Hello,

We lease rehabilitation equipment to hospitals and clinics, and we repair it at our own cost. We need 150 tilt tables with powered stepping a year. They bring weak or paralysed adults from lying to standing while their legs are moved in a walking rhythm.

Patients weigh up to 150 kg and are 1.55 to 1.85 m tall. The table must hold one who stands on a single foot or lets his whole weight hang. It must tilt from flat to at least 70 degrees, and lean the trunk back at least 5 degrees to open the hips. Each thigh should swing through 20 degrees or more at up to 60 steps a minute. A leg may never be pushed with more than 600 N, even in a fault.

The flat lying surface should come down to 680 mm or lower for transfers from a bed, and rise to 820 mm or higher for treatment. If the power fails, one nurse must be able to lay the patient flat.

Two people roll the table between wards, so keep it under 320 kg. It must pass a door 1,250 mm clear with its screen fitted. Supply is 220 V, 50 Hz, at most 820 W, through a C14 inlet. Our room bonding leads end in M10 terminals, and our 12-inch touch computer has a VESA 75 mount. IEC 60601-1 applies. Staff stand close all round, so fingers and feet must be safe. Everything is wiped with disinfectant daily.

We aim to pay about 20,000 euros each. Our technicians should be able to exchange a failed drive without taking the table apart.

We understand that you have a general metal shop with machining, welding and coating, and regular suppliers of castings, mouldings, extrusions, upholstery, joinery, printed parts and electronics.

Regards,
Head of Equipment

---

**Where the table turns**

The first decision is the tilt pivot. At the patient's hip it would nearly balance the table. But the tallest patient's sole lies about 980 mm from his hip, with the pedal's mechanism beyond it. Upright, such a pivot must stand more than a metre up, and then the flat pad can't come down to 680. So I put the pivot near the feet, 475 above the floor, with the pad's surface 137 above it. The flat pad lies at 612.

The price is torque. A patient of 150 kg with his centre 720 from the pivot gives 150 × 9.81 × 0.72 = 1,060 N m, and the table itself adds about 500. The tilt actuator has an arm of 270 when flat, so it needs about 5.8 kN. I take one of 8 kN with a stroke of 350, which covers 0 to 80 degrees.

At 80 degrees, lowered and with the legs fully extended, the heels come to about 50 above the floor. A higher pivot would cure that but raise the pad. Instead the controller keeps the lift 85 up beyond 65 degrees of tilt. A fault in it could bring the pedals down on someone's foot, so both actuators have a position switch that works without the controller. The tilt's opens from 66 degrees, and the lift's closes from 80 up. They lie side by side in the supply of the contactor's coil: with both open every actuator stops, and the red handle brings the table back.

**Lifting in a space 205 high**

The middle frame's underside is only 205 above the floor when lowered. A single-stage column with 300 of stroke needs more than 300 of closed height, so columns lose. Four links of 360 lie flat and rise 57 degrees: 360 × sin 57 = 302. Tie bars join the front and rear links, so the frame stays level.

About 170 kg of table and 150 kg of patient ask 320 × 9.81 × 0.36 = 1,130 N m with the links level. The lift actuator's arm is 181, so it needs 6.2 kN of its 8 kN. Two gas springs of 2,100 N take more than half of that in normal use, but the lift doesn't depend on them.

The long crank arm has a cost: its lugs swing down to 300 - 222 - 16 = 62 above the floor, where a shoe could be. Keeping them 120 up would cut the arm to an estimated 110, and 1,130 N m would then ask 10 kN if the gas springs lost their charge. I keep the arm and hang a fixed sheet-metal pan round the lugs, rods and barrel that dip below 120.

**Frame and the price**

The mass limit leaves room for steel, and the price decides for it: welded S235 tube and laser-cut plate, powder coated, with no tooling to pay for. Moulded covers would look softer, but 150 of each hand don't repay a mould. They are folded from 2 mm DC01. The two belt covers have a stepped shape that doesn't fold well, so they are printed in PA12.

The base rails are 50 x 100 x 5. The covers are almost as wide as the space between the rails, and their foot ends swing down there. From 380 footward of the middle, the rails therefore step outward at 35 degrees to the castors' track, which leaves just over 50 beside the covers for toes. The castors' swivel axes are 1,747 apart along the base. Near upright the patient's centre stays about 200 inside the foot castors' contact line.

The links, tilt and backrest turn on 25 mm pins in dry lined bushes, so our customer has nothing to grease there. Sleeves and plates are reamed in line after welding.

**Moving a thigh about a hip that has no axle**

The patient's hip joint lies above the pad, where no bearing can go. I put the lever's pivot under the pad and add a rod parallel to the 360 mm lever. The two carry a post that never turns, so the cuff travels on the thigh's own arc, about a point 66 above the pad.

A leg of 20 kg at the cuff asks 20 × 9.81 × 0.36 = 71 N m. I want twice that, 140 N m, for stiff legs. A 200 W servo gives 0.64 N m, so at 85% efficiency the ratio must be at least 140 / (0.64 × 0.85) = 257. A precision reducer at each hip would do it, but at a price this budget doesn't carry. A 1.5 to 1 belt, a ball screw of 5 mm lead and a crank of 150 give 283 to 1 from stock parts:

- Torque: 0.64 × 283 × 0.85 = 154 N m. The amplifier limits it to 140, or 390 N at the cuff.
- Speed: 3,000 rpm / 283 is 64 degrees/s. At 60 steps a minute each leg makes 30 cycles, and a 25 degree swing peaks at 39.
- Screw: 140 / 0.15 = 930 N, against a rating of 13.5 kN.
- Brake: 1.3 × 283 = 370 N m, so a leg stays put without power. A key on the handset frees it from the battery.

The nut rides on a profile rail, which takes the link's side force off the screw. The lever is 18 mm 6061 plate on two 6003 bearings, 60 apart, because cuff and link both pull beside its plane. Screw, rail, motor and belt sit on one 12 mm aluminium plate.

**Feet and trunk**

A foot carriage runs 200 on two 25 mm shafts. Standing on one foot puts 1,500 N about 220 out from them, or 330 N m. The nearer shaft takes most of it and sees about 115 MPa at the end of the travel, roughly a third of its core's yield point. The length actuator holds 4 kN, against about 1.7 kN of patient and carriage. The footplates pivot near the toes on acetal bushes, and springs let the heels follow the step.

Travel alone gives 721 to 921 from hip to sole. For taller patients the harness is screwed on 120 further up and the cuffs slide as far, which gives 841 to 1,041. That means moving eight screws, but it saves a longer carriage.

The backrest is a steel frame with a plywood board, foam and leatherette. A 4 kN actuator on an arm of about 170 gives 680 N m. An upper body of 100 kg and the backrest of 35 kg need about 9.81 × (100 × 0.34 + 35 × 0.44) = 485. A bar beyond the head carries the shoulder straps, 750 N on each side when the patient hangs.

**Leads, assembly and repair**

Two boxes on the middle frame hold bought supplies, amplifiers and controller, and one motion board of our own. The leads cross the tilt pivot in two conduits, and separate earth straps bridge the tilt and recline pivots. The mains lead's free span lies parallel to the links and is as long as they are, so the lift doesn't pull on it. An M10 screw in a lug under a base rail takes the room's bonding lead.

The base comes first, then levers, lift actuator and empty gas springs, guard, middle frame with its boxes, the table with its foot carriage and both leg drives, covers, cuffs, backrest, harness, console and, last, the boxes' lids. The gas springs are charged once the table is on, and let down before anyone draws a pin.

A leg drive is built on the bench. Two M8 screws hold its plate, and the M12 screws of the lever's axle and the rod's stud pass through it. With the covers, the drive's own guard, the lever and the linkage off, it comes out whole.

**Against the brief**

- Patient of 150 kg: actuators and shafts meet it by the sums above. One-foot standing on arms and pedals, and hanging in the harness, are to be tested.
- Height 1.55 to 1.85 m: met. At 0.53 of height the legs measure 820 to 980.
- Tilt 70 degrees: met, 80. Trunk 5 degrees back: met, 10.
- Swing 20 degrees at 60 a minute: met, 25 degrees.
- Push below 600 N: to be tested. A trip at 6 A would allow about 600 N at one end of the step if there were no friction, which leaves no margin. The amplifier therefore trips at 5.2 A, still above the 4.7 A that 140 N m takes. That is 154 / 0.36 = about 430 N, and without friction 600 × 5.2 / 6 = 520 N at most. The length actuator could press on the soles with up to 4 kN, so load-limit switches at its thrust bearing stop it at 400 N and leave the way back free. The carriage's weight and friction only add to what they feel, so the soles get no more, and 600 - 400 = 200 N are left for its run-on. It runs only while a key is held. A standing patient's weight trips the switches too, so the legs can be shortened only with the table flat.
- Surface 680 to 820: met, 631 to 914 with the lift's higher stop asked for below. It is still higher than a wheelchair's seat, so such transfers need a hoist.
- Flat without power: a red handle on the grab rail frees the tilt actuator. From 80 degrees the nurse must also push the table past its balance, an estimated 145 N with 150 kg. To be tested. If that is too much for one hand, the tilt must stop short of its balance at 75 degrees, which still gives the 70.
- Mass below 320 kg: met, about 280.
- Door 1,250: met, about 1,120 rolling straight and 1,210 with the castors turned out.
- 820 W: two servos 450, one actuator at a time 240, the rest 45, at 90% efficiency, make about 815. The isolation transformer loses about 5% more, which makes some 860: missed if an actuator runs during stepping. The controller must bar that, which leaves about 580 for stepping. To be tested.
- IEC 60601-1: finger gaps of 25 and toe gaps of 50 are drawn in, but the first is missed under the middle frame, whose cheeks come down to 6 above the base's foot cross member. The lift must stop 19 higher, with no rubber pads left in that gap, which gives 25 and puts the lowest surface at 631. The electrical boxes' ends pass the same cross member only 11 away and the lift's torque tube about 7, and must clear both by 25 too. That takes 14 off their foot ends and 20 off their head ends. Their lids pass the heads of the front lift links' pins 13.5 away, and with the ends cut back the lids' screws come within about 11 of them. That takes 14 off the boxes' depth, so their units have to be packed anew. Even with the higher stop, the spine's head end comes within about 20 of the lift actuator's motor, and must be 10 shorter. The model has neither the higher stop nor the smaller boxes nor the shorter spine, and it still has the pads; all four hold up its release. Electrical safety is to be tested.
- Daily disinfectant: to be tested for coated steel, leatherette and the straps. Harness, cuffs and foot straps are of coated fabric, which wipes clean where plain webbing must be washed; its hold in the buckles has to be tested too. Missed by the hook-and-loop tape on cuffs, foot straps and wrist loops, which doesn't wipe clean. Buckles have to be worked out in its place. The model still has the tape, and that holds up its release.
- Inlet, bonding and screen mount: met, with C14, M10 and VESA 75.
- Drive exchange: to be tested. Each actuator hangs on two clipped pins, and a leg drive comes off without opening the frame. For work in the electrical boxes with the table lowered, six of the eight lid screws need an angle driver, because the rails and the guard stand in front of them.
- Price: not costed; the parts list has to be priced with our suppliers before release. Steel tube, folded covers, stock screws and bought actuators serve it.

design.py (build123d, millimetres) builds the pieces and their assembly, and ends with product, the parts list, where each made piece names the folder of its shop programs. Part 1 of 5:

FILE: design.py
"""Tilt table with powered stepping, for gait rehabilitation.

x runs across, y along the base toward the head, z up. On the table, u runs toward the head
and w out of the pad, both from the tilt pivot."""
import math
from collections import defaultdict
from functools import cache

from build123d import *


TILT, TILT_MAX = 65, 80
LIFT_MAX = 57  # the links raise the table by 300
RECLINE_MAX = 10
STEP, STEP_MAX = 12, 25
LEG_TRAVEL = 200
PEDAL_PITCH, FOOT_ANGLE = (-5, 15), 10  # the heel's sprung travel; the pedals' setting, each way
CUFF_SWIVEL, CUFF_REACH = 8, 120  # hip to sole is 720 to 920; with cuffs and harness set this much further toward the head, 840 to 1040
SCREEN_TILT, SCREEN_YAW = 55, -10

# ---- Stock: box sections are (width, height, wall, corner radius), round tubes (diameter, wall)
RAIL_TUBE = (50, 100, 5, 8)
LINK_TUBE = (30, 60, 4, 6)
BEAM_TUBE = (40, 80, 4, 6)
SIDE_TUBE = (30, 80, 4, 6)
SOCKET_TUBE, TORQUE_TUBE, POLE_TUBE, BOW_TUBE = (54, 3), (50, 5), (48, 3), (25, 3)
PLATE, SHEET, LEAD_IN = 10, 2, 0.5
CRUSH_TUBE = {8: (16, 3.5), 12: (20, 3.5)}  # where a screw draws across a box tube; welded in and dressed flush
CLEAR = {3: 3.4, 4: 4.5, 5: 5.5, 6: 6.6, 8: 9, 10: 11}  # clearance holes
PITCH = {3: 0.5, 4: 0.7, 5: 0.8, 6: 1, 8: 1.25, 10: 1.5, 12: 1.75, 16: 1.5}  # M16 is the cable glands' fine thread

# ---- The frame pivot: a welded sleeve, two dry bushes and a pin, 25 H8/f7, whose spigot fills a hole in the plate. Sleeves and plates are reamed in line after welding
PIVOT_D, PIVOT_FIT, PIVOT_PLAY = 25, 0.04, 0.5
PIVOT_HOLE, PIVOT_SPIGOT, PIVOT_WASHER = 16, 9, (24, 13, 2.5)
PIVOT_THREAD, PIVOT_TAIL, PIVOT_RELIEF = 12, 30, (9.4, 3.5)
PIVOT_HEAD, PIVOT_FLATS = (35, 5), 30
SLEEVE_D, SLEEVE_L, SLEEVE_HOLE = 34.9, 33, 35
BUSH_D, BUSH_L, BUSH_FLANGE, BUSH_WALL = 28, 11.5, 35, 1.5
PIVOT_HALF = SLEEVE_L / 2 + BUSH_WALL + PIVOT_PLAY  # from the tube's middle to the plate beside it

# ---- Actuator eyes
EYE_PIN, EYE_HOLE, EYE_WIDTH, EYE_SLOT, LUG_R = 12, 12.1, 30, 10.6, 16
EYE_GROOVE, EYE_PLAY = (9, 1.15), 0.2  # DIN 6799 size 9

# ---- Base
RAIL_X, RAIL_Y, RAIL_Z = 330, 800, 215
RAIL_IN = RAIL_X - RAIL_TUBE[0] / 2
OUTRIGGER_TURN, OUTRIGGER_REACH, COPE_GAP = 35, 90, 18.5  # a coped tube ends this far short of the round one's axis
RAIL_STEP_Y = -380  # from here the rails step out to the castors' track, so that the tilting covers pass them by over 50 (toes, IEC 60601-1)
HEAD_CROSS_Y = 780
FOOT_CROSS = (-425, 180)
CASTOR_D, CASTOR_H, CASTOR_TRAIL, CASTOR_TURN, CASTOR_STEM = 125, 155, 42, 25, 12
SOCKET_FOOT_T = 15
HEAD_LUG, HEAD_LUG_Z = (30, 13), 205  # the eye from the lug's foot; turned over for the gas springs
GAS_X = 140
EARTH_LUG_Y, EARTH_LUG_DROP, EARTH_LUG_R = 636, 26, 16  # under the near rail; its bolt takes the room's bonding lead
INLET_X, INLET_CUT, INLET_WINDOW = -110, (47.5, 27.5), (56, 34, 9)  # IEC 60320 C14 with switch and fuses, behind the head cross member
INLET_PLATE, INLET_SCREWS, BASE_EARTH_X = (90, 50, 5), 74, -98
MAINS_X, MAINS_D, GLAND_D, CLIP_Y, CLIP_EAR, CLIP_T = -178, 7, 16, 392, 8, 1.2
CLIP_REACH = MAINS_D / 2 + CLIP_EAR

# ---- Lift
LINK_X, LINK_Z, LINK_L, LINK_END = 245, 300, 360, 30
LEVER_Y = (-90, 640)
# Cranks, torque tube and tie bars stay 120 above the floor all through the lift, clear of a shoe under the rail (IEC 60601-2-52)
TUBE_CRANK, TIE_CRANK = (150, 33), (163, 15)  # from a link's pivot: radius, degrees behind the plumb line
CRANK_T, CRANK_HEEL, CRANK_ROOTS = 8, 26, (120, 76)  # two plates under a link make a fork; flare welds fill its corner radii, so its side walls carry the 640 N m
CRANK_LUG, CRANK_LUG_TURN = 76, -34
TIE_T, TIE_BUSH = 12, 14
POST_X = LINK_X + PIVOT_HALF
# The crank lugs, the actuator and the gas springs' rods dip below 120, inside a fixed pan that keeps feet from under them
PAN_Y, PAN_TAPER = (-200, 70, 400), 35  # its foot end, where it leaves the rails, its tail; degrees to the rails
PAN_Z, PAN_RIM, PAN_SIDE = 35, 60, 195  # its underside, and its walls' heights: bottom and rim stay 25 clear of what moves (fingers, IEC 60601-1)
PAN_SCREW_Y, PAN_NOTCH, PAN_R = (-170, 40), (60, 65), 5  # the notch passes a post's stub and its weld
PAN_DOWEL_Y, PAN_PLAY, PAN_BREAK = -20, 0.3, 0.3  # a slot in each side runs up onto a dowel in the rail; cut edges are brushed
PAN_FOLD, PAN_RELIEF, PAN_SEAM = 2 * SHEET + 1, 4, 0.4  # the corners are TIG welded; their reliefs stay open and drain it

# ---- Middle frame
MIDDLE_Z = 205  # its underside
CHEEK_X = LINK_X - PIVOT_HALF - PLATE
SPINE_Y, ARM_Y = (-80, 600), 420
SPINE_Z = MIDDLE_Z + 10  # the underside of the spine and its arms, which come down over the lift actuator and the gas springs
FRONT_CROSS_Y, BEAM_END = -410, 40
TILT_AT = (-512, 475)
TILT_LOWER_EYE = (-345, 245)
CHEEK_EARTH, TABLE_EARTH = (-485, 400), (208, -20)  # the ends of an earth strap across the tilt pivot: y, z and x, w
BEAM_EARTH_Y = -20  # each box is bonded to its beam here

# ---- Tilt frame and covers, in u and w
SIDE_U = (-365, 630)
HIP_CROSS_U = SIDE_U[1] - BEAM_TUBE[0] / 2
TILT_EYE, RECLINE_EYE, LENGTH_EYE = (680, -68), (738, -112), (560, -20)  # on the horn
RECLINE_AT = (678, 53)
BACK_EARTH = (125, 710)  # the ends of an earth strap across the recline pivot: x on the hip tube, u under the back rail
COVER_X, COVER_W, COVER_U = (200, 300), (-54, 57), (-370, 610)  # the pad never comes nearer than 26, so it can't crush a finger (IEC 60601-1)
COVER_R, COVER_LIP, COVER_TAPER_U = 16, 14, 495
COVER_SCREWS = [(-180, -15), (130, -15), (455, -15)]
SKIRT_T = 4
SKIRT = [(-200, 0, 5), (-200, -50, 20), (-150, -114, 30), (220, -114, 150), (490, -46, 20), (490, 0, 5)]
SIDE_TRIM = [(COVER_U[0], COVER_W[0], 3), (486, COVER_W[0], 10), (506, -10, 25), (470, 9, 60), (235, 7, 900), (40, 37, 900), (COVER_U[0], 37, 3)]  # the raised sweep on each cover
COVER_BOSS = (16, COVER_X[1] - SHEET - SKIRT_T - LINK_X - SIDE_TUBE[0] / 2)
PANEL_U, PANEL_HALF = (-85, 628), 198.5
PANEL_NOTCH = (6, 20)  # its lips end short of the carriage's arms
SLOT_X, SLOT_U = (30, 165), (-45, 405)
SLOT_TAIL_X, SLOT_TAIL_U = (62, 136), 595  # the slot runs on under the pad, and stays 25 clear of the lever
RIB_TUBE, RIB_U, BRIDGE_H = (30, 15, 2, 3), (-65, PANEL_U[1]), 16  # under the strip between the slots
CONDUIT_X, CONDUIT_D, CONDUIT_RING = 180, 28, 8  # two corrugated conduits take the leads across the tilt pivot
CONDUIT_SCREW_X = CONDUIT_X - CONDUIT_D / 2 - CLIP_EAR
STOP_AT, HANDSET_AT = (350, 24), (20, 5)  # on the far cover
INCLINOMETER_X, INCLINOMETER_PITCH, INCLINOMETER = 80, 50, (34, 24)

# ---- Leg drives
LEG_X = 115
HIP_AT, THIGH_L, THIGH_KNEE, THIGH_CRANK, THIGH_T = (548, 24), 360, (175, 66), 150, 18
THIGH_PLATE = 20  # the lever is faced from it on both sides, as its thickness sets the end play of post and bearing
GUIDE_OFFSET = (-55, -45)  # the guide rod lies parallel to the lever, this far off
PIN_D, PIN_BUSH, PIN_L, PIN_THREAD = 10, 12, 12.2, 8  # ISO 7379 shoulder screws in dry bushes
PIN_BUSH_L = 9  # it ends inside its link, so the screw's head can't clamp it; its flange faces the piece that carries the screw
POST_PIN, POST_BUSH, POST_THREAD = 16, 18, 12  # a bush in each face of the lever takes a sideways push on the knee
PIN_GAP = 1.1  # the bush's flange and its play
THIGH_X = LEG_X - PLATE / 2 - PIN_GAP  # the lever's outer face
HIP_BEARING, FIXED_BEARING, FLOATING_BEARING = (17, 35, 10), (12, 28, 8), (10, 26, 8)  # 6003, 7001, 6000
DRIVE_T, FLOATING_BORE, RETAINER, RETAINER_PCD = 12, 20, (56, 30), 46
HUB_L, HIP_PLAY = 52, 0.2  # spreads the lever's two bearings; the inner one's end play behind its retainer
PILOT_D, PILOT_L, AXLE_THREADS, STUD_THREAD = 16, 10, (20, 30), 18
DOWEL, DOWEL_PROUD = (5, 14), (7, 3)  # in the screw's supports, beside its rail
DRIVE_X = LINK_X - SIDE_TUBE[0] / 2 - DRIVE_T
DRIVE_OUTLINE = [(262, -116, 8), (530, -116, 8), (575, -40, 8), (575, 48, 8), (262, 48, 8)]
DRIVE_BOLTS = [(345, 0), (425, 0)]
SCREW_X, SCREW_W, SCREW_U, SCREW_L, SCREW_LEAD = 164, -90, 340, 165, 5
SUPPORT_X, SUPPORT_HALF, SUPPORT_BOLT = (-22, DRIVE_X - SCREW_X), 24, 14
FIXED_T, FLOATING_T, CAP_T, CAP_PITCH, CAP_BORE = 21, 16, 4, 30, 23
NUT_U, NUT_D, NUT_PCD, NUT_BLOCK = 424, 28, 38, (44, 52)
GUIDE_SIZE, GUIDE_H, GUIDE_L, GUIDE_PITCH, CARRIAGE_HOLES = 15, 24, 150, 60, (30, 38)  # profile rail
# The nut works from -35 to 30; the carriage's flange trips the limit sensors at -37 and 33, and its ends meet the buffers at -38.5 and 35.5
SENSOR_U, SENSOR_W, BUFFER_X, BUFFER = (-57, 0, 53), SCREW_W + 22.5, 33, (10, 15)
MOTOR_X, MOTOR_U, MOTOR_FLANGE, MOTOR_PILOT, MOTOR_PCD, MOTOR_SHAFT, MOTOR_L = 174, 314, 60, 50, 70, 14, 135
BRACKET_T, BRACKET_BOLTS = 5, (-32, 44)
BELT_PITCH, BELT_W, BELT_CENTRES, MOTOR_TEETH, SCREW_TEETH = 5, 15, 87.1, 20, 30  # HTD 5M, 300 long
MOTOR_W = SCREW_W + math.sqrt(BELT_CENTRES**2 - (MOTOR_X - SCREW_X) ** 2)
PULLEY_U = 280
BELT_COVER_X, BELT_COVER_W, BELT_COVER_WALL, BELT_COVER_BACK, BELT_COVER_SCREWS = 134, (-120, 19), 2.5, 3, (-100, -10)
SHIELD_TOP = 48  # from the screw toward the motor bracket
GUARD_X, GUARD_W, GUARD_L, GUARD_STEP, GUARD_SCREWS = 70, -148, 370, (172, 208), 150  # it steps up to pass 25 above the lift link

# ---- Cuffs
CUFF_AT, CUFF_SIZE, CUFF_R, CUFF_T, CUFF_WIDTH = (198, 278), (164, 148), 68, 4, 75  # inside, as strapped; the cradle is open above its middle
CUFF_LAP = 50  # degrees that the closing strap covers on each side of the opening
RING_SIZE, RING_WIRE, RING_TAB_T = (22, 64), 4, 1
CRADLE_T, CRADLE_WIDTH, CRADLE_RIM = 5, 50, 12
# Strap and ring tab make one hoop round the outside of the cradle, so the knee pulls on webbing and steel; the swivels pass through it
HOOP_HOLE, HOOP_R, SWIVEL_SPACER = 16, 74, (14, 8.1, 2)
HOOP_LAP, HOOP_LEAN = 40, 30  # degrees: how far the box-stitched lap runs up the cradle's bend; the strap's lean from the rim to the cuff
FORK_T, FORK_WIDTH, FORK_DEPTH = 5, 40, 97
FORK_LUG_T, FORK_LUG_H, KNOB_DROP, KNOB_SLOT = 8, 38, 24, 8.4  # the fork slides along its post, and a knob clamps it
SWIVEL_PIN, SWIVEL_BUSH, SWIVEL_THREAD = 8, 10, 6
CUFF_HALF, CUFF_TOP = (size / 2 + CUFF_T for size in CUFF_SIZE)
CUFF_CORNER = (CUFF_R - CUFF_SIZE[0] / 2, CUFF_SIZE[1] / 2 - CUFF_R)  # the centre of the bend that the ring lies on
CRADLE_HALF = CUFF_HALF + CRADLE_T
FORK_HALF = CRADLE_HALF + SWIVEL_SPACER[2] + PIN_GAP + FORK_T

# ---- Foot carriage and pedals
# At both ends of its stroke the carriage stays 25 clear of the foot bar, the brackets and the leg panel (fingers, IEC 60601-1)
SHAFT_X, SHAFT_W, SHAFT_D, SHAFT_U = 140, LENGTH_EYE[1], 25, (SIDE_U[0] + PLATE, 85)
FOOT_BAR_W = (-45, -5)
SHAFT_BRACKET = (18, 30, 33)  # its nose beyond the shaft, its lower edge below it, half its root
CABLE_W = SHAFT_W - SHAFT_BRACKET[1] - CLIP_T - CONDUIT_D / 2  # the leads run behind the tilt frame
BLOCK_H, BLOCK_HOLES, BLOCK_PITCH = 26, (54, 50), 120  # housed plain bearing 25
CARRIAGE_U, CARRIAGE_L, CARRIAGE_HALF = sum(SHAFT_U) / 2, 188, 194
CARRIAGE_WING, ARM_LAP, ARM_JAW, ARM_PLAY = 89, 24, (84, 18), 0.2  # from the plate's foot edge: the arms and the plate are slotted into each other
SEAT_LANE, FIXTURE_HOLES = (80, 1), (140, 150)  # milled for the guide blocks after welding, on a fixture
CARRIAGE_W = SHAFT_W + BLOCK_H - SEAT_LANE[1]
LENGTH_ROD_EYE = (-50, SHAFT_W)
TOE_BAR, BAR_D, BAR_HOLE, BAR_THREAD = (-315, 400), 25, 25.25, 24
STOP_BAR = (-321, 320)  # the pedals are set about it
INDEX_SLOT, INDEX_SEAT, INDEX_NOSE, INDEX_FLANGE = 8.4, 12.3, (12, 9), (24, 3)  # each clamping lever draws a collar into one of three seats
PEDAL_U, PEDAL_W, PEDAL_WIDTH, PEDAL_T = -274, (130, 428), 120, 3
PEDAL_SEAT, PEDAL_JOURNAL, PEDAL_FLANGE, PEDAL_PLAY = 30, 32, (38, 5), 0.3  # the bush in the carrier, in the footplate, and outside it
PEDAL_GROOVE = (28.6, 1.6)  # DIN 471 size 30
CARRIER_U, CARRIER_T, CARRIER_WIDTH, CARRIER_EYE = -350, 4, 109, 23
CLAMP_T, CLAMP_R, CLAMP_NOSE, CLAMP_TURN = 16, 20, 28, 215
# 13 N/mm: a foot lies level under 290 N, half of a 65 kg patient at this tilt, and the heel meets its stop at 380 N
SPRING_W, SPRING_D, SPRING_WIRE, SPRING_FREE, SPRING_COILS = 275, 57.5, 5.6, 100, 5.5
SPRING_L = PEDAL_U - PEDAL_T - CARRIER_U - CARRIER_T
SEAT_PEG = 8
FOOT_STRAP_W, FOOT_STRAP_WIDTH, FOOT_STRAP_H, FOOT_STRAP_SCREW = 235, 85, 100, 17

# ---- Backrest
BACK_X, BACK_END, BACK_CROSS_U = 155, 1560, (1040, 1440)
BACK_LUG = 28
BOARD_W, BOARD_T, FOAM_T, SKIN_T, PAD_EDGE = RECLINE_AT[1] + LINK_TUBE[1] / 2, 18, 35, 1, 24
PAD_W = BOARD_W + BOARD_T + FOAM_T + SKIN_T
PAD_HALF = [(70, 374, 150), (311, 452, 40), (311, 1350, 600), (245, 1630, 130)]
BOARD_SCREW_U = (740, 1120, 1380)
GRAB_X, GRAB_U, GRAB_BEND = 365, (820, 1180), 50  # a rail beside the pad's far edge, at shoulder height when the table is upright
RELEASE_U, RELEASE_PITCH = 920, 56  # the red handle lies behind the rail, under the fingers of the hand that pushes it
BOWDEN_D, BOWDEN_BEND = 5, 10  # the handle's cable, and the radius of its bends in diameters
BOW_AT, BOW_BOLT_U = (1770, PAD_W + 14.5), (1485, 1535)

# ---- Harness
WEB_T, WEB_WIDTH, PADDING_T = 2, 50, 4
EYE_BAR, BELT_BUCKLE_L = (6, 7), 80  # the bar that a strap is sewn round
TAB_L, SHOULDER_TAB_L = 76, 90  # a buckle's tab is doubled for all this length and box-stitched, through both layers, to the belt or vest
LOCK_BAR, LAP_GAP = (18, 23), 0.2  # an adjuster's second bar, from its first; between two layers of one strap
RIVET_X, RIVET_PITCH, RIVET_GRIP, STRAP_WASHER = 22, 22, 2 * WEB_T + LAP_GAP, (12, 4.3, 1)  # steel rivets, set over washers, guard the first row of stitches
D_RING, D_RING_WIRE, D_RING_X = (34, 58), 3, 36  # sewn into each shoulder tab, for an arm sling
SIDE_STRAP_U, SIDE_STRAP_L = 675, 300
VEST_U, VEST_L, VEST_HALF, VEST_H, VEST_R, VEST_GAP = 875, 250, 185, 212, 66, 70
BELT_U, BELT_WIDTH, BUCKLE_L = (800, 866, 932), 40, 60
STRAP_X, SHOULDER, SHOULDER_BUCKLE_U, WRIST_U = 144, (1175, 129), 945, 757
PELVIS_U, PELVIS_L, PELVIS_H = 635, 80, 185
ANCHOR_AT, ANCHOR_TURN, ANCHOR_SIZE, ANCHOR_PITCH = (208, 733), -40, (170, 60), 40  # the upper arm's end, which is bolted through the board; the lower arm's heading
ANCHOR_BACK, ANCHOR_U = (220, 130), 713
ANCHOR_BAR, ANCHOR_BAR_T, ANCHOR_POST = (20, 60, 4), 3, 30  # a bar clamps the arm onto two posts that stand in the foam
GROIN_AT, GROIN_TURN, GROIN_L = (28, 445), 29, 215

# ---- Console
POLE_AT, POLE_Z = (-500, -765), (170, 910)
FLANGE_Y, FLANGE_BOLT_Y, FLANGE_BOLTS = (-790, -655), -698, (50, 50)
CONSOLE_PAD_T = 12
POLE_CAP = (52, 16)
SCREEN_HINGE, SCREEN_LUG = (70, 36), 18  # from the top of the pole's cap; from the hinge to the plate's boss
POLE_CHEEK_T = 8  # holds the lever's thread, so that tilting the screen can't undo it
BARREL, BARREL_BORE, SCREEN_LUG_HOLE = (30, 72), 8.5, 8.2
VESA, VESA_PLATE, VESA_BOSS = 75, (100, 4), (60, 4)
SCREEN = (300, 190, 26)
POLE_HOLE, POLE_INLETS, POLE_OUTLETS = 12, (300, 280), (826, 867)  # for the screen's two leads
POLE_SCREW_Z = 407

# ---- Electrical boxes
BOX_Y, BOX_L, BOX_H, BOX_D, BOX_LIP = -222, 324, 156, 126, 18
BOX_BOLTS, BOX_BOSS = [(-130, 66), (130, 66), (0, 15)], 12
LID_SCREWS = (BOX_L - 22, 100)
FAN_AT, FAN, FAN_PITCH = (-85, -42), (60, 10), 50  # it blows in over the battery
UNIT_PITCH, UNIT_EAR, CLINCH_HOLE = 120, 4, 5.4
AMPLIFIER, CONTROL_UNIT, CONTACTOR, SUPPLY, BATTERY = (34, 76), (54, 66), (45, 62), (43, 86), (44, 66)  # width, height
TRANSFORMER = (132, 100, 6)  # diameter, height, recess of its potted centre
AMPLIFIER_AT, CONTROL_UNIT_AT = [(-76, 40), (-76, 2)], (-76, -47)
CONTACTOR_AT, CONTACTOR_PITCH = (76, -52), 70
PCB_AT, PCB_SIZE, PCB_HOLES, PCB_LIFT = (76, 18), (120, 76, 1.6), (110, 66), 10
BOARD_PLUGS = {"supply": (-42, -28), "contactor": (-28, -28), "stop": (-12, -28), "screen power": (11, -28), "screen bus": (25, -28), "drive bus": (41, -28),
               "left sensors": (-34, 28), "right sensors": (-15, 28), "inclinometer": (14, 28), "torque off": (-51, 20)}
PCB_SPOTS = [(k * PCB_HOLES[0] / 2, side * PCB_HOLES[1] / 2) for k in (-1, 0, 1) for side in (-1, 1)]
TRANSFORMER_AT, SERVO_SUPPLY_AT, LOGIC_SUPPLY_AT, BATTERY_AT = (76, -10), (-76, 37), (-76, -8), (-76, -53)
GROMMET_D, EARTH_AT, LID_EARTH = 40, (2, 55), 66
CONTROL_GROMMETS, POWER_GROMMETS = [(52, 92), (52, 40), (12, 66)], [(52, 92)]  # above the lift's torque tube
LANE_Y, LANE_Z = 55, MIDDLE_Z - 10  # leads cross under the spine, behind the torque tube
TERMINAL_AT, TERMINAL_PITCH, MAINS_TERMINAL = (76, 67), 66, (20, 26)
GLAND_AT = (10, -MAINS_X - BEAM_TUBE[1])


# ======== Plane geometry and sketches

LOW = (Align.CENTER, Align.CENTER, Align.MIN)
HIGH = (Align.CENTER, Align.CENTER, Align.MAX)
ALONG_X, ALONG_Y = (0, 90, 0), (-90, 0, 0)
SIDES = (1, -1)


def turned(point, angle):
    c, s = math.cos(math.radians(angle)), math.sin(math.radians(angle))
    return point[0] * c - point[1] * s, point[0] * s + point[1] * c


def plus(a, b):
    return a[0] + b[0], a[1] + b[1]


def minus(a, b):
    return a[0] - b[0], a[1] - b[1]


def heading(a, b):
    return math.degrees(math.atan2(b[1] - a[1], b[0] - a[0]))


def corner_turn(a, b, c):
    """How far a path turns to the left at b."""
    return (heading(b, c) - heading(a, b) + 180) % 360 - 180


def both_halves(half):
    """A symmetric path from its right half."""
    return [(-p[0], *p[1:]) for p in reversed(half)] + list(half)


def outline(corners):
    """A polygon through (x, y) or (x, y, corner radius), anticlockwise."""
    with BuildSketch() as sketch:
        Polygon(*[c[:2] for c in corners], align=None)
        for x, y, radius in [c for c in corners if len(c) == 3]:
            fillet(sketch.vertices().sort_by_distance((x, y, 0))[0], radius)
    return sketch.sketch


def lobed(circles):
    """An outline drawn taut round circles (x, y, r), anticlockwise; r is 0 at a corner and negative in a hollow."""
    pairs = list(zip(circles, circles[1:] + circles[:1]))
    normals = [heading(a, b) - math.degrees(math.acos((a[2] - b[2]) / math.dist(a[:2], b[:2]))) for a, b in pairs]
    rim = lambda circle, angle: plus(circle, turned((circle[2], 0), angle))
    with BuildSketch() as sketch:
        with BuildLine():
            for (a, b), enter, leave in zip(pairs, normals, normals[1:] + normals[:1]):
                Line(rim(a, enter), rim(b, enter))
                if b[2]:
                    sweep_angle = (leave - enter) % 360 if b[2] > 0 else -((enter - leave) % 360)
                    ThreePointArc(rim(b, enter), rim(b, enter + sweep_angle / 2), rim(b, leave))
        make_face()
    return sketch.sketch


def band(path, thickness):
    """The section in XZ of a bent sheet or strap. The path is its right-hand face: ends (x, z), bends (x, z, inner radius)."""
    right, left = [path[0]], [plus(path[0], turned((0, thickness), heading(*path[:2])))]
    for a, b, c in zip(path, path[1:], path[2:]):
        turn = corner_turn(a, b, c)
        inner = plus(b, turned((0, thickness / math.cos(math.radians(turn / 2))), heading(a, b) + turn / 2))
        right.append((*b[:2], b[2] + thickness * (turn > 0)))
        left.append((*inner, b[2] + thickness * (turn < 0)))
    tip = [path[-1], plus(path[-1], turned((0, thickness), heading(*path[-2:])))]
    return Plane.XZ * outline(right + tip + left[::-1])


def half_section(profile):
    """The (r, z) section of a turned piece."""
    return Plane.XZ * outline(profile)


def box_section(section, y=0):
    """The section of a box tube that runs along +y from y."""
    width, height, wall, radius = section
    with BuildSketch(Plane((0, y, 0), x_dir=(1, 0, 0), z_dir=(0, 1, 0))) as sketch:
        RectangleRounded(width, height, radius)
        RectangleRounded(width - 2 * wall, height - 2 * wall, radius - wall, mode=Mode.SUBTRACT)
    return sketch.sketch


def ring(outer, inner):
    with BuildSketch() as sketch:
        Circle(outer / 2)
        Circle(inner / 2, mode=Mode.SUBTRACT)
    return sketch.sketch


def curved_slot(radius, start, sweep_angle, width):
    with BuildSketch() as sketch:
        SlotArc(CenterArc((0, 0), radius, start, sweep_angle, mode=Mode.PRIVATE), width)
    return sketch.sketch


def round_section(section):
    return ring(section[0], section[0] - 2 * section[1])


def lead_in(d):
    """Cuts the chamfer at the mouth of a bore, whichever way it faces along z."""
    with BuildPart() as cutter:
        revolve(half_section([(0, -2 * LEAD_IN), (d / 2 - LEAD_IN, -2 * LEAD_IN), (d / 2 + LEAD_IN, 0), (d / 2 - LEAD_IN, 2 * LEAD_IN), (0, 2 * LEAD_IN)]), Axis.Z)
    return cutter.part


# ---- Points of the linkages, worked out from the sizes
TUBE_AT, TIE_AT = (turned((0, -radius), slant) for radius, slant in (TUBE_CRANK, TIE_CRANK))
LIFT_ROD_EYE = plus(plus((LEVER_Y[0], LINK_Z), TUBE_AT), turned((CRANK_LUG, 0), CRANK_LUG_TURN))
HEAD_FACE_Y = HEAD_CROSS_Y - RAIL_TUBE[0] / 2
LIFT_EYE = (HEAD_FACE_Y - HEAD_LUG[0], HEAD_LUG_Z - HEAD_LUG[1])
GAS_EYE = (HEAD_FACE_Y - HEAD_LUG[0], HEAD_LUG_Z + HEAD_LUG[1])
BEAM_START = FRONT_CROSS_Y + BEAM_TUBE[0] / 2
BACK_EYE = (BACK_CROSS_U[0], RECLINE_AT[1] - LINK_TUBE[1] / 2 - BACK_LUG)
THIGH_TIP = turned((-THIGH_L, 0), -STEP)  # from the lever's pivot
POST_AT = plus(HIP_AT, THIGH_TIP)
CRANK_PIN, NUT_PIN = plus(HIP_AT, (0, -THIGH_CRANK)), (NUT_U, SCREW_W)
GUIDE_AT, GUIDE_TIP = plus(HIP_AT, GUIDE_OFFSET), plus(POST_AT, GUIDE_OFFSET)
FRAME_IN = LINK_X - LINK_TUBE[0] / 2
PANEL_SCREW_X = BACK_X + PIVOT_HALF + PLATE / 2
PANEL_SCREW_U = (SHAFT_U[1] + PLATE / 2, HIP_CROSS_U)


# ======== Pivots and pins

def threaded_tail(length):
    """The end of a profile below z = 0: the spigot, which takes the bending, and beyond it an M12 tail with its relief."""
    r, neck, spigot, start = PIVOT_THREAD / 2, PIVOT_RELIEF[0] / 2, (PIVOT_HOLE - PIVOT_FIT) / 2, PIVOT_SPIGOT + PIVOT_RELIEF[1]
    return [(0, -length), (r - 1.2, -length), (r, 1.2 - length), (r, -start), (neck, -start), (neck, -PIVOT_SPIGOT),
            (spigot - 0.5, -PIVOT_SPIGOT), (spigot, 0.5 - PIVOT_SPIGOT), (spigot, 0)]


def bush_profile(outer, bore, length, edge=0.5):
    r, b = outer / 2, bore / 2
    return [(b, 0), (r - edge, 0), (r, edge), (r, length - edge), (r - edge, length), (b, length)]


@cache
def make_pivot_pin():
    r, head, top = (PIVOT_D - PIVOT_FIT) / 2, PIVOT_HEAD[0] / 2, 2 * PIVOT_HALF
    with BuildPart() as pin:
        revolve(half_section(threaded_tail(PIVOT_TAIL) + [(r - 0.5, 0), (r, 0.5), (r, top), (head, top), (head, top + PIVOT_HEAD[1]), (0, top + PIVOT_HEAD[1])]), Axis.Z)
        Box(PIVOT_FLATS, 40, 100, mode=Mode.INTERSECT)  # spanner flats
    return pin.part


@cache
def make_pivot_sleeve():
    with BuildPart() as sleeve:
        revolve(half_section(bush_profile(SLEEVE_D, BUSH_D, SLEEVE_L)), Axis.Z)
    return sleeve.part


@cache
def make_eye_pin():
    r, end = EYE_PIN / 2, -EYE_WIDTH - 5
    with BuildPart() as pin:
        revolve(half_section([(0, end), (r - 1, end), (r, end + 1), (r, 0), (9, 0), (9, 3), (0, 3)]), Axis.Z)
        extrude(Plane.XY.offset(-EYE_WIDTH - EYE_PLAY) * ring(EYE_PIN + 2, EYE_GROOVE[0]), -EYE_GROOVE[1], mode=Mode.SUBTRACT)
    return pin.part


def crush_hole(d):
    return CRUSH_TUBE[d][0] + 0.1


def crush_sleeve(d):
    with BuildPart() as sleeve:
        extrude(round_section(CRUSH_TUBE[d]), SIDE_TUBE[0] / 2, both=True)
    return sleeve.part


@cache
def make_crush_sleeve_m8():
    return crush_sleeve(8)


@cache
def make_crush_sleeve_m12():
    return crush_sleeve(12)


# ======== Base

FOOT_RAIL_X, FOOT_RAIL_Y = plus((RAIL_X, RAIL_STEP_Y), turned((0, -OUTRIGGER_REACH), OUTRIGGER_TURN))
FOOT_RAIL_REACH = RAIL_Y + RAIL_STEP_Y
FOOT_CROSS_HALF = RAIL_X + (RAIL_STEP_Y - FOOT_CROSS[0]) * math.tan(math.radians(OUTRIGGER_TURN)) - RAIL_TUBE[0] / 2 / math.cos(math.radians(OUTRIGGER_TURN))


def rail_mitre(y, way=1):
    return Plane((0, y, 0), z_dir=(*turned((0, 1), way * OUTRIGGER_TURN / 2), 0))


@cache
def make_base_rail():
    with BuildPart() as rail:
        extrude(box_section(RAIL_TUBE), RAIL_Y + RAIL_TUBE[0], both=True)
        split(bisect_by=rail_mitre(RAIL_STEP_Y))
        split(bisect_by=rail_mitre(RAIL_Y, -1), keep=Keep.BOTTOM)
        with BuildSketch(Plane.YZ):  # in the inner wall, for the lift guard
            with Locations(*[(y, 0) for y in PAN_SCREW_Y]):
                Circle(6 / 2)
            with Locations((PAN_DOWEL_Y, 0)):
                Circle(DOWEL[0] / 2)
        extrude(amount=-RAIL_TUBE[0], mode=Mode.SUBTRACT)
    return rail.part


@cache
def make_rail_step():
    with BuildPart() as step:
        extrude(box_section(RAIL_TUBE), OUTRIGGER_REACH + RAIL_TUBE[0], both=True)
        split(bisect_by=rail_mitre(0))
        split(bisect_by=rail_mitre(OUTRIGGER_REACH), keep=Keep.BOTTOM)
    return step.part


def socket_arm(reach):
    with BuildPart() as arm:
        extrude(box_section(RAIL_TUBE), reach - COPE_GAP, both=True)
        split(bisect_by=rail_mitre(0))
        with Locations((0, reach)):  # coped to the socket
            Hole(SOCKET_TUBE[0] / 2)
    return arm.part


@cache
def make_outrigger():
    return socket_arm(OUTRIGGER_REACH)


@cache
def make_foot_rail():
    return socket_arm(FOOT_RAIL_REACH)


@cache
def make_castor_socket():
    with BuildPart() as socket:
        extrude(round_section(SOCKET_TUBE), RAIL_Z + RAIL_TUBE[1] / 2 - CASTOR_H - SOCKET_FOOT_T)
    return socket.part


@cache
def make_socket_foot():
    with BuildPart() as foot:
        extrude(ring(SOCKET_TUBE[0], CASTOR_STEM), SOCKET_FOOT_T)
    return foot.part


@cache
def make_head_cross_member():
    with BuildPart() as member:
        extrude(box_section(RAIL_TUBE), RAIL_IN, both=True)
        with BuildSketch(Plane.YZ), Locations((INLET_X, 0)):
            RectangleRounded(*INLET_WINDOW)
            with GridLocations(INLET_SCREWS, 0, 2, 1):
                Circle(4 / 2)
        extrude(amount=-RAIL_TUBE[0], mode=Mode.SUBTRACT)
        with BuildSketch(Plane.YZ):  # the mains gland, and the base's earth screw opposite the window
            for x, d in ((MAINS_X, GLAND_D), (BASE_EARTH_X, 4)):
                with Locations((x, 0)):
                    Circle(d / 2)
        extrude(amount=RAIL_TUBE[0], mode=Mode.SUBTRACT)
    return member.part


@cache
def make_inlet_plate():
    with BuildPart() as plate:
        with BuildSketch():
            RectangleRounded(*INLET_PLATE)
            Rectangle(*INLET_CUT, mode=Mode.SUBTRACT)
        extrude(amount=SHEET)
        with GridLocations(INLET_SCREWS, 0, 2, 1):
            Hole(CLEAR[4] / 2)
    return plate.part


@cache
def make_foot_cross_member():
    with BuildPart() as member:
        extrude(box_section(LINK_TUBE), FOOT_RAIL_X, both=True)
        for end in SIDES:  # mitred to the rails' steps
            split(bisect_by=Plane((0, end * FOOT_CROSS_HALF, 0), z_dir=(0, *turned((end, 0), -end * OUTRIGGER_TURN))), keep=Keep.BOTTOM)
    return member.part


@cache
def make_earth_lug():
    with BuildPart() as lug:
        extrude(lobed([(0, 0, EARTH_LUG_R), (30, EARTH_LUG_DROP, 0), (-30, EARTH_LUG_DROP, 0)]), PLATE)
        Hole(10 / 2)
    return lug.part


@cache
def make_post_stub():
    with BuildPart() as stub:
        extrude(box_section(BEAM_TUBE), RAIL_IN - POST_X - PLATE)
    return stub.part


@cache
def make_link_post():
    foot = RAIL_Z - RAIL_TUBE[1] / 2 - LINK_Z
    with BuildPart() as post:
        extrude(outline([(-30, foot, 4), (30, foot, 4), (30, 28, 16), (-30, 28, 16)]), PLATE)
        Hole(PIVOT_HOLE / 2)
    return post.part


@cache
def make_head_lug():
    with BuildPart() as lug:
        extrude(lobed([(0, -32, 0), (8, -32, 0), (*HEAD_LUG, LUG_R), (8, 32, 0), (0, 32, 0)]), PLATE)
        with Locations(HEAD_LUG):
            Hole(EYE_HOLE / 2)
    return lug.part


# ======== Lift

@cache
def make_lift_link():
    with BuildPart() as link:
        extrude(box_section(LINK_TUBE, -LINK_END), LINK_L + 2 * LINK_END)
        with Locations(Plane.YZ), Locations((0, 0), (LINK_L, 0)):
            Hole(SLEEVE_HOLE / 2)
    return link.part


@cache
def make_tie_bar():
    """It pulls with 2.3 kN under the flat table and 150 kg."""
    length = LEVER_Y[1] - LEVER_Y[0]
    with BuildPart() as bar:
        extrude(lobed([(0, 0, LUG_R), (length, 0, LUG_R)]), TIE_T)
        with Locations((0, 0), (length, 0)):
            Hole(TIE_BUSH / 2)
    return bar.part


def crank_plate(root, *lobes):
    """Its origin is the link's pivot."""
    under = -LINK_TUBE[1] / 2
    with BuildPart() as crank:
        extrude(lobed([(CRANK_HEEL - root, under, 0), (*TIE_AT, LUG_R), *lobes, (CRANK_HEEL, under, 0)]), CRANK_T)
        with Locations(TIE_AT):
            Hole(EYE_HOLE / 2)
    return crank.part


@cache
def make_lift_crank():
    return crank_plate(CRANK_ROOTS[0], (*TUBE_AT, TORQUE_TUBE[0] / 2 + 5))


@cache
def make_tie_crank():
    return crank_plate(CRANK_ROOTS[1])


@cache
def make_torque_tube():
    with BuildPart() as tube:
        extrude(round_section(TORQUE_TUBE), FRAME_IN, both=True)
    return tube.part


@cache
def make_crank_lug():
    with BuildPart() as lug:
        extrude(lobed([(4, -32, 0), (CRANK_LUG, 0, LUG_R), (4, 32, 0)]), PLATE)
        Hole(TORQUE_TUBE[0] / 2)
        with Locations((CRANK_LUG, 0)):
            Hole(EYE_HOLE / 2)
    return lug.part


PAN_HALF = RAIL_IN - SHEET
PAN_TAIL = PAN_HALF - (PAN_Y[2] - PAN_Y[1]) * math.tan(math.radians(PAN_TAPER))
PAN_INSIDE = both_halves(list(zip((PAN_HALF, PAN_HALF, PAN_TAIL), PAN_Y)))


def pan_path():
    """The fold under each wall; x from the wall's inner face."""
    return [(SHEET - PAN_FOLD, 0), (SHEET, 0, SHEET), (SHEET, PAN_FOLD)]


def pan_floor():
    with BuildSketch() as floor:
        Polygon(*PAN_INSIDE, align=None)
        offset(amount=SHEET - PAN_FOLD)
    return floor.sketch


def pan_edges():
    """The two corners of each wall, and a plane midway between them whose x points out of the pan."""
    return [(a, b, Plane((Vector(a) + Vector(b)) / 2, x_dir=turned((0, -1), heading(a, b)), z_dir=(0, 0, 1)))
            for a, b in zip(PAN_INSIDE, PAN_INSIDE[1:] + PAN_INSIDE[:1])]


def pan_wall(a, b):
    """The wall from corner a to b, above its fold. Those along the rails rise to be screwed to them."""
    on_rail, fixing = a[0] == b[0], RAIL_Z - PAN_Z
    along = lambda y: abs(y - a[1]) - math.dist(a, b) / 2
    with BuildSketch() as wall:
        with Locations((0, PAN_FOLD)):
            Rectangle(math.dist(a, b) - PAN_SEAM, (PAN_SIDE if on_rail else PAN_RIM) - PAN_FOLD, align=(Align.CENTER, Align.MIN))
        if on_rail:
            with Locations((along(LEVER_Y[0]), PAN_SIDE)):
                Rectangle(*PAN_NOTCH, align=(Align.CENTER, Align.MAX), mode=Mode.SUBTRACT)
            SlotCenterPoint((along(PAN_DOWEL_Y), PAN_SIDE), (along(PAN_DOWEL_Y), fixing), DOWEL[0] + PAN_PLAY, mode=Mode.SUBTRACT)
            corners = wall.vertices().group_by(Axis.Y)
            fillet(corners[1] + corners[-1], PAN_R)
            with Locations(*[(along(y), fixing) for y in PAN_SCREW_Y]):
                Circle(CLEAR[6] / 2, mode=Mode.SUBTRACT)
    return wall.sketch


@cache
def make_lift_guard():
    fold = band(pan_path(), SHEET)
    with BuildPart() as pan:
        extrude(pan_floor(), SHEET)
        for a, b, edge in pan_edges():
            extrude(edge * fold, math.dist(a, b) / 2 - PAN_RELIEF, both=True)
            extrude(edge * (Plane.YZ * pan_wall(a, b)), SHEET)
        cut_edges = pan.edges().filter_by_position(Axis.Z, PAN_FOLD + 1, PAN_SIDE + 1)
        chamfer([edge for edge in cut_edges if edge.length > 2 * SHEET], PAN_BREAK)
    return pan.part


# ======== Middle frame

@cache
def make_spine():
    with BuildPart() as spine:
        extrude(box_section(BEAM_TUBE), SPINE_Y[1] - SPINE_Y[0])
    return spine.part


@cache
def make_spine_arm():
    with BuildPart() as arm:
        extrude(box_section(BEAM_TUBE), CHEEK_X - BEAM_TUBE[1] / 2)
        with BuildSketch(Plane.YZ), Locations((CLIP_REACH - MAINS_X - BEAM_TUBE[1] / 2, CLIP_Y - ARM_Y)):  # for the mains lead's clip
            Circle(4 / 2)
        extrude(amount=BEAM_TUBE[0], mode=Mode.SUBTRACT)
    return arm.part


BOX_BOSS_HOLE = BOX_BOSS + 0.1


@cache
def make_box_boss():
    with BuildPart() as boss:
        Cylinder(BOX_BOSS / 2, BEAM_TUBE[0], align=HIGH)
        Hole(6 / 2, 16)
    return boss.part


@cache
def make_middle_beam():
    with BuildPart() as beam:
        extrude(box_section(BEAM_TUBE), BEAM_END - BEAM_START)
        with Locations(Plane.YZ), Locations((BOX_Y - BEAM_START, -BEAM_TUBE[1] / 2)), Locations(*BOX_BOLTS):
            Hole(BOX_BOSS_HOLE / 2)
        with Locations(Plane.YZ), Locations((TILT_LOWER_EYE[0] - BEAM_START, 0)):  # the tilt actuator's pin goes in here
            Hole(20 / 2)
        with Locations((0, BEAM_EARTH_Y - BEAM_START, BEAM_TUBE[1] / 2)):
            Hole(4 / 2, BEAM_TUBE[2])
    return beam.part


@cache
def make_middle_cross_tube():
    with BuildPart() as tube:
        extrude(box_section(BEAM_TUBE), CHEEK_X, both=True)
        with Locations((0, 0, BEAM_TUBE[1] / 2)), GridLocations(0, 2 * CONDUIT_SCREW_X, 1, 2):
            Hole(4 / 2, BEAM_TUBE[2])
    return tube.part


@cache
def make_front_cheek():
    """Its origin is the front link's pin; it rises to the tilt pivot."""
    pin = (LEVER_Y[0] - LINK_L, LINK_Z)
    y, z = minus((FRONT_CROSS_Y, MIDDLE_Z), pin)
    with BuildPart() as cheek:
        extrude(lobed([(y - 22, z + 4, 8), (y + 16, z + 4, 8), (y + 16, z + 85, 8), (*minus(TILT_AT, pin), 28), (0, 0, 34)]), PLATE)
        with Locations((0, 0), minus(TILT_AT, pin)):
            Hole(PIVOT_HOLE / 2)
        with Locations(minus(CHEEK_EARTH, pin)):
            Hole(4 / 2)
    return cheek.part


@cache
def make_rear_cheek():
    y, z = ARM_Y - LEVER_Y[1] + LINK_L, SPINE_Z - LINK_Z
    with BuildPart() as cheek:
        extrude(lobed([(y - 50, z, 8), (y + 40, z, 8), (y + 40, z + 40, 8), (0, 0, 24)]), PLATE)
        Hole(PIVOT_HOLE / 2)
    return cheek.part


@cache
def make_tilt_lug():
    foot = BEAM_START - TILT_LOWER_EYE[0]
    with BuildPart() as lug:
        extrude(lobed([(foot, -33, 0), (0, 0, LUG_R), (foot, 22, 0)]), PLATE)
        Hole(EYE_HOLE / 2)
    return lug.part


# ======== Tilt frame and covers

@cache
def make_side_tube():
    with BuildPart() as tube:
        extrude(box_section(SIDE_TUBE, SIDE_U[0]), SIDE_U[1] - SIDE_U[0])
        with Locations(Plane.YZ):
            Hole(SLEEVE_HOLE / 2)
            with Locations(*DRIVE_BOLTS):
                Hole(crush_hole(8) / 2)
            with Locations(HIP_AT, GUIDE_AT):
                Hole(crush_hole(12) / 2)
    return tube.part


@cache
def make_foot_bar():
    """Holds the foot ends of the guide shafts; y is w."""
    low, high = FOOT_BAR_W
    with BuildPart() as bar:
        with Locations((0, (low + high) / 2)):
            Box(2 * FRAME_IN, high - low, PLATE, align=LOW)
        with Locations((0, SHAFT_W)), GridLocations(2 * SHAFT_X, 0, 2, 1):
            Hole(CLEAR[10] / 2)
    return bar.part


@cache
def make_hip_tube():
    with BuildPart() as tube:
        extrude(box_section(BEAM_TUBE), FRAME_IN, both=True)
        with BuildSketch(Plane.YZ):
            with Locations((INCLINOMETER_X, 0)), GridLocations(INCLINOMETER_PITCH, 0, 2, 1):
                Circle(4 / 2)
            with GridLocations(2 * BACK_EARTH[0], 0, 2, 1):
                Circle(4 / 2)
        extrude(amount=-BEAM_TUBE[0], mode=Mode.SUBTRACT)
    return tube.part


@cache
def make_horn():
    """Saddles the hip tube and takes the eyes of the length, tilt and recline actuators."""
    length, tilt, recline = (minus(eye, (HIP_CROSS_U, 0)) for eye in (LENGTH_EYE, TILT_EYE, RECLINE_EYE))
    with BuildPart() as horn:
        extrude(lobed([(*length, LUG_R), (-24, -46, 8), (40, -62, -8), (*tilt, LUG_R), (*recline, LUG_R), (34, 22, 8), (-26, 22, 8)]), PLATE)
        with BuildSketch():
            RectangleRounded(*BEAM_TUBE[:2], BEAM_TUBE[3] - 1)
        extrude(amount=PLATE, mode=Mode.SUBTRACT)
        with Locations(length, tilt, recline):
            Hole(EYE_HOLE / 2)
    return horn.part


@cache
def make_hinge_lug():
    """Carries the backrest's pin, and the leg panel on its shoulder."""
    pin, top = minus(RECLINE_AT, (HIP_CROSS_U, 0)), COVER_W[1] - SHEET
    face, front, eye = BEAM_TUBE[0] / 2, BEAM_TUBE[1] / 2, 22
    with BuildPart() as lug:
        extrude(outline([(-12, front), (face, front), (face, -32), (face + 12, -32), (pin[0] + eye, 36, 20),
                         (*plus(pin, (eye, eye)), 20), (*plus(pin, (-eye, eye)), 20), (face + 4, top), (-12, top)]), PLATE)
        with Locations(pin):
            Hole(PIVOT_HOLE / 2)
        with Locations(Location((0, top, PLATE / 2), ALONG_Y)):
            Hole(5 / 2, 11)
    return lug.part


@cache
def make_shaft_bracket():
    """Holds the head end of a guide shaft, the leg panel on its upper edge and a conduit's clip on its lower one."""
    root, screw, top = FRAME_IN - SHAFT_X, PANEL_SCREW_X - SHAFT_X, COVER_W[1] - SHEET
    nose, low, half = SHAFT_BRACKET[0], SHAFT_W - SHAFT_BRACKET[1], SHAFT_BRACKET[2]
    with BuildPart() as bracket:
        extrude(outline([(-nose, low, 12), (root - 24, low, 12), (root, -half), (root, half), (screw + 12, half, 5), (screw + 12, top), (screw - 12, top), (-nose, top - RIB_TUBE[1])]), PLATE)
        with Locations((0, SHAFT_W)):
            Hole(CLEAR[10] / 2)
        with Locations(minus(TABLE_EARTH, (SHAFT_X, 0))):
            Hole(4 / 2)
        with Locations(Location((screw, top, PLATE / 2), ALONG_Y)):
            Hole(5 / 2, 11)
        with Locations(Location((CONDUIT_SCREW_X - SHAFT_X, low, PLATE / 2), ALONG_Y)):
            Hole(4 / 2, 11)
    return bracket.part

@cache
def make_panel_bridge():
    with BuildPart() as bridge:
        Box(2 * (SHAFT_X - SHAFT_BRACKET[0]), BRIDGE_H, PLATE, align=LOW)
    return bridge.part


@cache
def make_panel_rib():
    with BuildPart() as rib:
        extrude(box_section(RIB_TUBE, RIB_U[0]), RIB_U[1] - RIB_U[0])
    return rib.part


@cache
def make_cover_boss():
    with BuildPart() as boss:
        Cylinder(COVER_BOSS[0] / 2, COVER_BOSS[1], align=LOW)
        with Locations((0, 0, COVER_BOSS[1])):
            Hole(6 / 2, 14)
    return boss.part


def cover_path():
    """Face down, from the inner lip to the outer wall; x from the inner edge, z from the face."""
    width = COVER_X[1] - COVER_X[0]
    return [(0, COVER_LIP), (0, 0, SHEET), (width, 0, COVER_R), (width, COVER_W[1] - COVER_W[0])]


def side_cover(hand):
    """y is hand * u. The outer wall runs out under the pad."""
    depth, wall = COVER_W[1] - COVER_W[0], Plane.YZ.offset(COVER_X[1] - COVER_X[0])
    with BuildPart() as cover:
        extrude(Pos(0, hand * COVER_U[0]) * band(cover_path(), SHEET), COVER_U[1] - COVER_U[0], dir=(0, hand, 0))
        with BuildSketch(wall):
            Polygon(*[(hand * COVER_TAPER_U, depth), (hand * COVER_U[1], 30), (hand * COVER_U[1], depth)][::hand], align=None)
            with Locations(*[(hand * u, COVER_W[1] - w) for u, w in COVER_SCREWS]):
                Circle(CLEAR[6] / 2)
            if hand > 0:
                with Locations((STOP_AT[0], COVER_W[1] - STOP_AT[1])):
                    Circle(16.2 / 2)  # for the 16 mm stop button
        extrude(amount=-SHEET, mode=Mode.SUBTRACT)
    return cover.part


@cache
def make_left_cover():
    return side_cover(-1)


@cache
def make_right_cover():
    return side_cover(1)


@cache
def make_cover_end():
    width, depth = COVER_X[1] - COVER_X[0], COVER_W[1] - COVER_W[0]
    with BuildPart() as end:
        extrude(outline([(0, 0, 2 * SHEET), (width, 0, COVER_R + SHEET), (width, depth, 2), (0, depth, 10)]), SHEET)
    return end.part


@cache
def make_skirt():
    with BuildPart() as skirt:
        extrude(outline(SKIRT), SKIRT_T)
        with Locations(*COVER_SCREWS):
            Hole(CLEAR[6] / 2)
    return skirt.part


@cache
def make_side_trim():
    with BuildPart() as trim:
        extrude(outline(SIDE_TRIM), SHEET)
        with Locations(*COVER_SCREWS):
            Hole(CLEAR[6] / 2)
    return trim.part


def panel_path():
    return both_halves([(PANEL_HALF - SHEET, 0, SHEET), (PANEL_HALF - SHEET, SHEET - COVER_LIP)])


@cache
def make_leg_panel():
    with BuildPart() as panel:
        extrude(Pos(0, PANEL_U[0]) * band(panel_path(), SHEET), PANEL_U[1] - PANEL_U[0], dir=(0, 1, 0))
        with BuildSketch():
            with Locations((0, sum(SLOT_U) / 2)), GridLocations(sum(SLOT_X), 0, 2, 1):
                RectangleRounded(SLOT_X[1] - SLOT_X[0], SLOT_U[1] - SLOT_U[0], 12)
            with Locations((0, SLOT_U[1])), GridLocations(sum(SLOT_TAIL_X), 0, 2, 1):
                RectangleRounded(SLOT_TAIL_X[1] - SLOT_TAIL_X[0], 2 * (SLOT_TAIL_U - SLOT_U[1]), 12)
            with Locations(*[(side * PANEL_SCREW_X, u) for side in SIDES for u in PANEL_SCREW_U]):
                Circle(CLEAR[5] / 2)
        extrude(amount=SHEET, mode=Mode.SUBTRACT)
        with Locations((0, PANEL_U[0])), GridLocations(2 * PANEL_HALF, 0, 2, 1):
            Box(2 * PANEL_NOTCH[0], 2 * PANEL_NOTCH[1], 2 * COVER_LIP, mode=Mode.SUBTRACT)
    return panel.part


# ======== Leg drive. Supports, nut block and bracket: z along their shaft, +x toward the drive plate

SUPPORT_DOWELS = [(u, SCREW_W) for u in (SCREW_U - FIXED_T / 2, SCREW_U + SCREW_L + FLOATING_T / 2)]
RAIL_DOWELS = [(NUT_U + k * GUIDE_PITCH, SCREW_W - (GUIDE_SIZE + DOWEL[0]) / 2) for k in SIDES]  # the rail is pushed against these, and so lies parallel to the screw
SUPPORT_BOLTS = [(u, w + side * SUPPORT_BOLT) for u, w in SUPPORT_DOWELS for side in SIDES]
GUIDE_BOLTS = [(NUT_U + k * GUIDE_PITCH, SCREW_W) for k in (-1, 0, 1)]
SENSORS = [(NUT_U + u, SENSOR_W) for u in SENSOR_U]
MOTOR_BOLTS = [(MOTOR_U + BRACKET_BOLTS[0], MOTOR_W + side * BRACKET_BOLTS[1] / 2) for side in SIDES]
GUARD_BOLTS = [(NUT_U + side * GUARD_SCREWS / 2, DRIVE_OUTLINE[0][1]) for side in SIDES]


@cache
def make_drive_plate():
    with BuildPart() as plate:
        extrude(outline(DRIVE_OUTLINE), DRIVE_T)
        for d, spots in ((8, DRIVE_BOLTS + SENSORS), (CLEAR[6], SUPPORT_BOLTS), (4, GUIDE_BOLTS), (6, MOTOR_BOLTS),
                         (PILOT_D, [HIP_AT, GUIDE_AT]), (DOWEL[0], SUPPORT_DOWELS + RAIL_DOWELS)):
            with Locations(*spots):
                Hole(d / 2)
        with Locations(Plane.YZ.offset(DRIVE_OUTLINE[0][0])), Locations(*[(w, DRIVE_T / 2) for w in BELT_COVER_SCREWS]):
            Hole(4 / 2, 11)
        with Locations(*[Location((*spot, DRIVE_T / 2), ALONG_Y) for spot in GUARD_BOLTS]):
            Hole(4 / 2, 11)
    return plate.part


def belt_cover(hand):
    """z = 0 lies on the drive plate's end, and y is -w."""
    low, high, wall, start = *BELT_COVER_W, BELT_COVER_WALL, DRIVE_OUTLINE[0][0]
    field = lambda grow, end, top=high: outline([(hand * x, -w, 4 + grow) for x, w in ((BELT_COVER_X - grow, top + grow), (end, top + grow), (end, low - grow), (BELT_COVER_X - grow, low - grow))][::hand])
    with BuildPart() as cover:
        extrude(field(0, DRIVE_X - BRACKET_T - 7), MOTOR_U - BRACKET_T - start - 1.5)  # up to the motor bracket
        extrude(field(0, DRIVE_X - 1, SCREW_W + SHIELD_TOP), SCREW_U - FIXED_T - SHEET - start - 1)  # up to the shield
        extrude(field(-wall, FRAME_IN), MOTOR_U, mode=Mode.SUBTRACT)
        extrude(field(0, FRAME_IN - 0.5), -BELT_COVER_BACK)
        with Locations(*[(hand * (DRIVE_X + DRIVE_T / 2), -w) for w in BELT_COVER_SCREWS]):
            Hole(CLEAR[4] / 2)
    return cover.part


@cache
def make_left_belt_cover():
    return belt_cover(1)


@cache
def make_right_belt_cover():
    return belt_cover(-1)


@cache
def make_belt_shield():
    """Closes the belt cover beside the motor bracket."""
    left, right, low = BELT_COVER_X - SCREW_X, SUPPORT_X[1] - 1, BELT_COVER_W[0] - SCREW_W
    with BuildPart() as shield:
        extrude(outline([(left, low, 4), (right, low, 4), (right, SHIELD_TOP, 4), (left, SHIELD_TOP, 4)]), SHEET)
        Hole(26 / 2)
        with GridLocations(CAP_PITCH, CAP_PITCH, 2, 2):
            Hole(CLEAR[4] / 2)
    return shield.part


def support_block(thickness):
    """A bearing block with its axis along z, tapped and dowelled in its foot."""
    with BuildPart() as block:
        extrude(outline([(SUPPORT_X[0], -SUPPORT_HALF, 5), (SUPPORT_X[1], -SUPPORT_HALF), (SUPPORT_X[1], SUPPORT_HALF), (SUPPORT_X[0], SUPPORT_HALF, 5)]), -thickness)
        with Locations(Plane.YZ.offset(SUPPORT_X[1])), Locations((0, -thickness / 2)):
            Hole(DOWEL[0] / 2, DOWEL_PROUD[0] + 2)
            with GridLocations(2 * SUPPORT_BOLT, 0, 2, 1):
                Hole(6 / 2, 16)
    return block.part


@cache
def make_fixed_support():
    with BuildPart() as support:
        add(support_block(FIXED_T))
        CounterBoreHole(CAP_BORE / 2, FIXED_BEARING[1] / 2, 2 * FIXED_BEARING[2])
        add(lead_in(FIXED_BEARING[1]), mode=Mode.SUBTRACT)
        with GridLocations(CAP_PITCH, CAP_PITCH, 2, 2):  # for the cap in front and the belt shield behind
            Hole(4 / 2)
    return support.part


@cache
def make_floating_support():
    with BuildPart() as support:
        add(support_block(FLOATING_T))
        CounterBoreHole(FLOATING_BORE / 2, FLOATING_BEARING[1] / 2, FLOATING_BEARING[2] + 0.5)
        add(lead_in(FLOATING_BEARING[1]), mode=Mode.SUBTRACT)
    return support.part


@cache
def make_bearing_cap():
    with BuildPart() as cap:
        with BuildSketch():
            RectangleRounded(44, 44, 5)
        extrude(amount=CAP_T)
        Hole(CAP_BORE / 2)
        with GridLocations(CAP_PITCH, CAP_PITCH, 2, 2):
            Hole(CLEAR[4] / 2)
    return cap.part


NUT_BLOCK_X = (THIGH_X + PIN_L - SCREW_X, DRIVE_X - GUIDE_H - SCREW_X)
NUT_BLOCK_GRIP = 43  # under the heads of the carriage's screws


@cache
def make_nut_block():
    inner, outer = NUT_BLOCK_X
    with BuildPart() as block:
        with Locations(((inner + outer) / 2, 0)):
            Box(outer - inner, NUT_BLOCK[1], NUT_BLOCK[0], align=HIGH)
        Hole(NUT_D / 2)
        add(lead_in(NUT_D), mode=Mode.SUBTRACT)
        with GridLocations(NUT_PCD, 0, 2, 1):
            Hole(5 / 2, 14)
        with Locations(Plane((inner, 0, -NUT_BLOCK[0] / 2), x_dir=(0, 0, 1), z_dir=(-1, 0, 0))):
            Hole(PIN_THREAD / 2, 18)
            with GridLocations(*CARRIAGE_HOLES, 2, 2):
                CounterBoreHole(CLEAR[5] / 2, 10 / 2, outer - inner - NUT_BLOCK_GRIP)
    return block.part


def motor_bracket_path():
    foot = DRIVE_X - MOTOR_X
    return [(-33, 0), (foot, 0, BRACKET_T), (foot, 46)]


@cache
def make_motor_bracket():
    with BuildPart() as bracket:
        extrude(band(motor_bracket_path(), BRACKET_T), 34, both=True)
        Hole((MOTOR_PILOT + 0.3) / 2)
        with PolarLocations(MOTOR_PCD / 2, 4, 45):
            Hole(5 / 2)
        with BuildSketch(Plane.YZ.offset(DRIVE_X - MOTOR_X)):  # slots to tension the belt
            with Locations((0, -BRACKET_BOLTS[0])), GridLocations(BRACKET_BOLTS[1], 0, 2, 1):
                SlotCenterToCenter(5, CLEAR[6])
        extrude(amount=-BRACKET_T, mode=Mode.SUBTRACT)
    return bracket.part


AXLE_L, STUD_L = DRIVE_X - THIGH_X - HUB_L, DRIVE_X - LEG_X - PLATE / 2 - PIN_L


def pilot(d):
    """The end of a profile: a pilot below z = 0, which locates in the drive plate."""
    r = (d - PIVOT_FIT) / 2
    return [(0, -PILOT_L), (r - 0.5, -PILOT_L), (r, 0.5 - PILOT_L), (r, 0)]
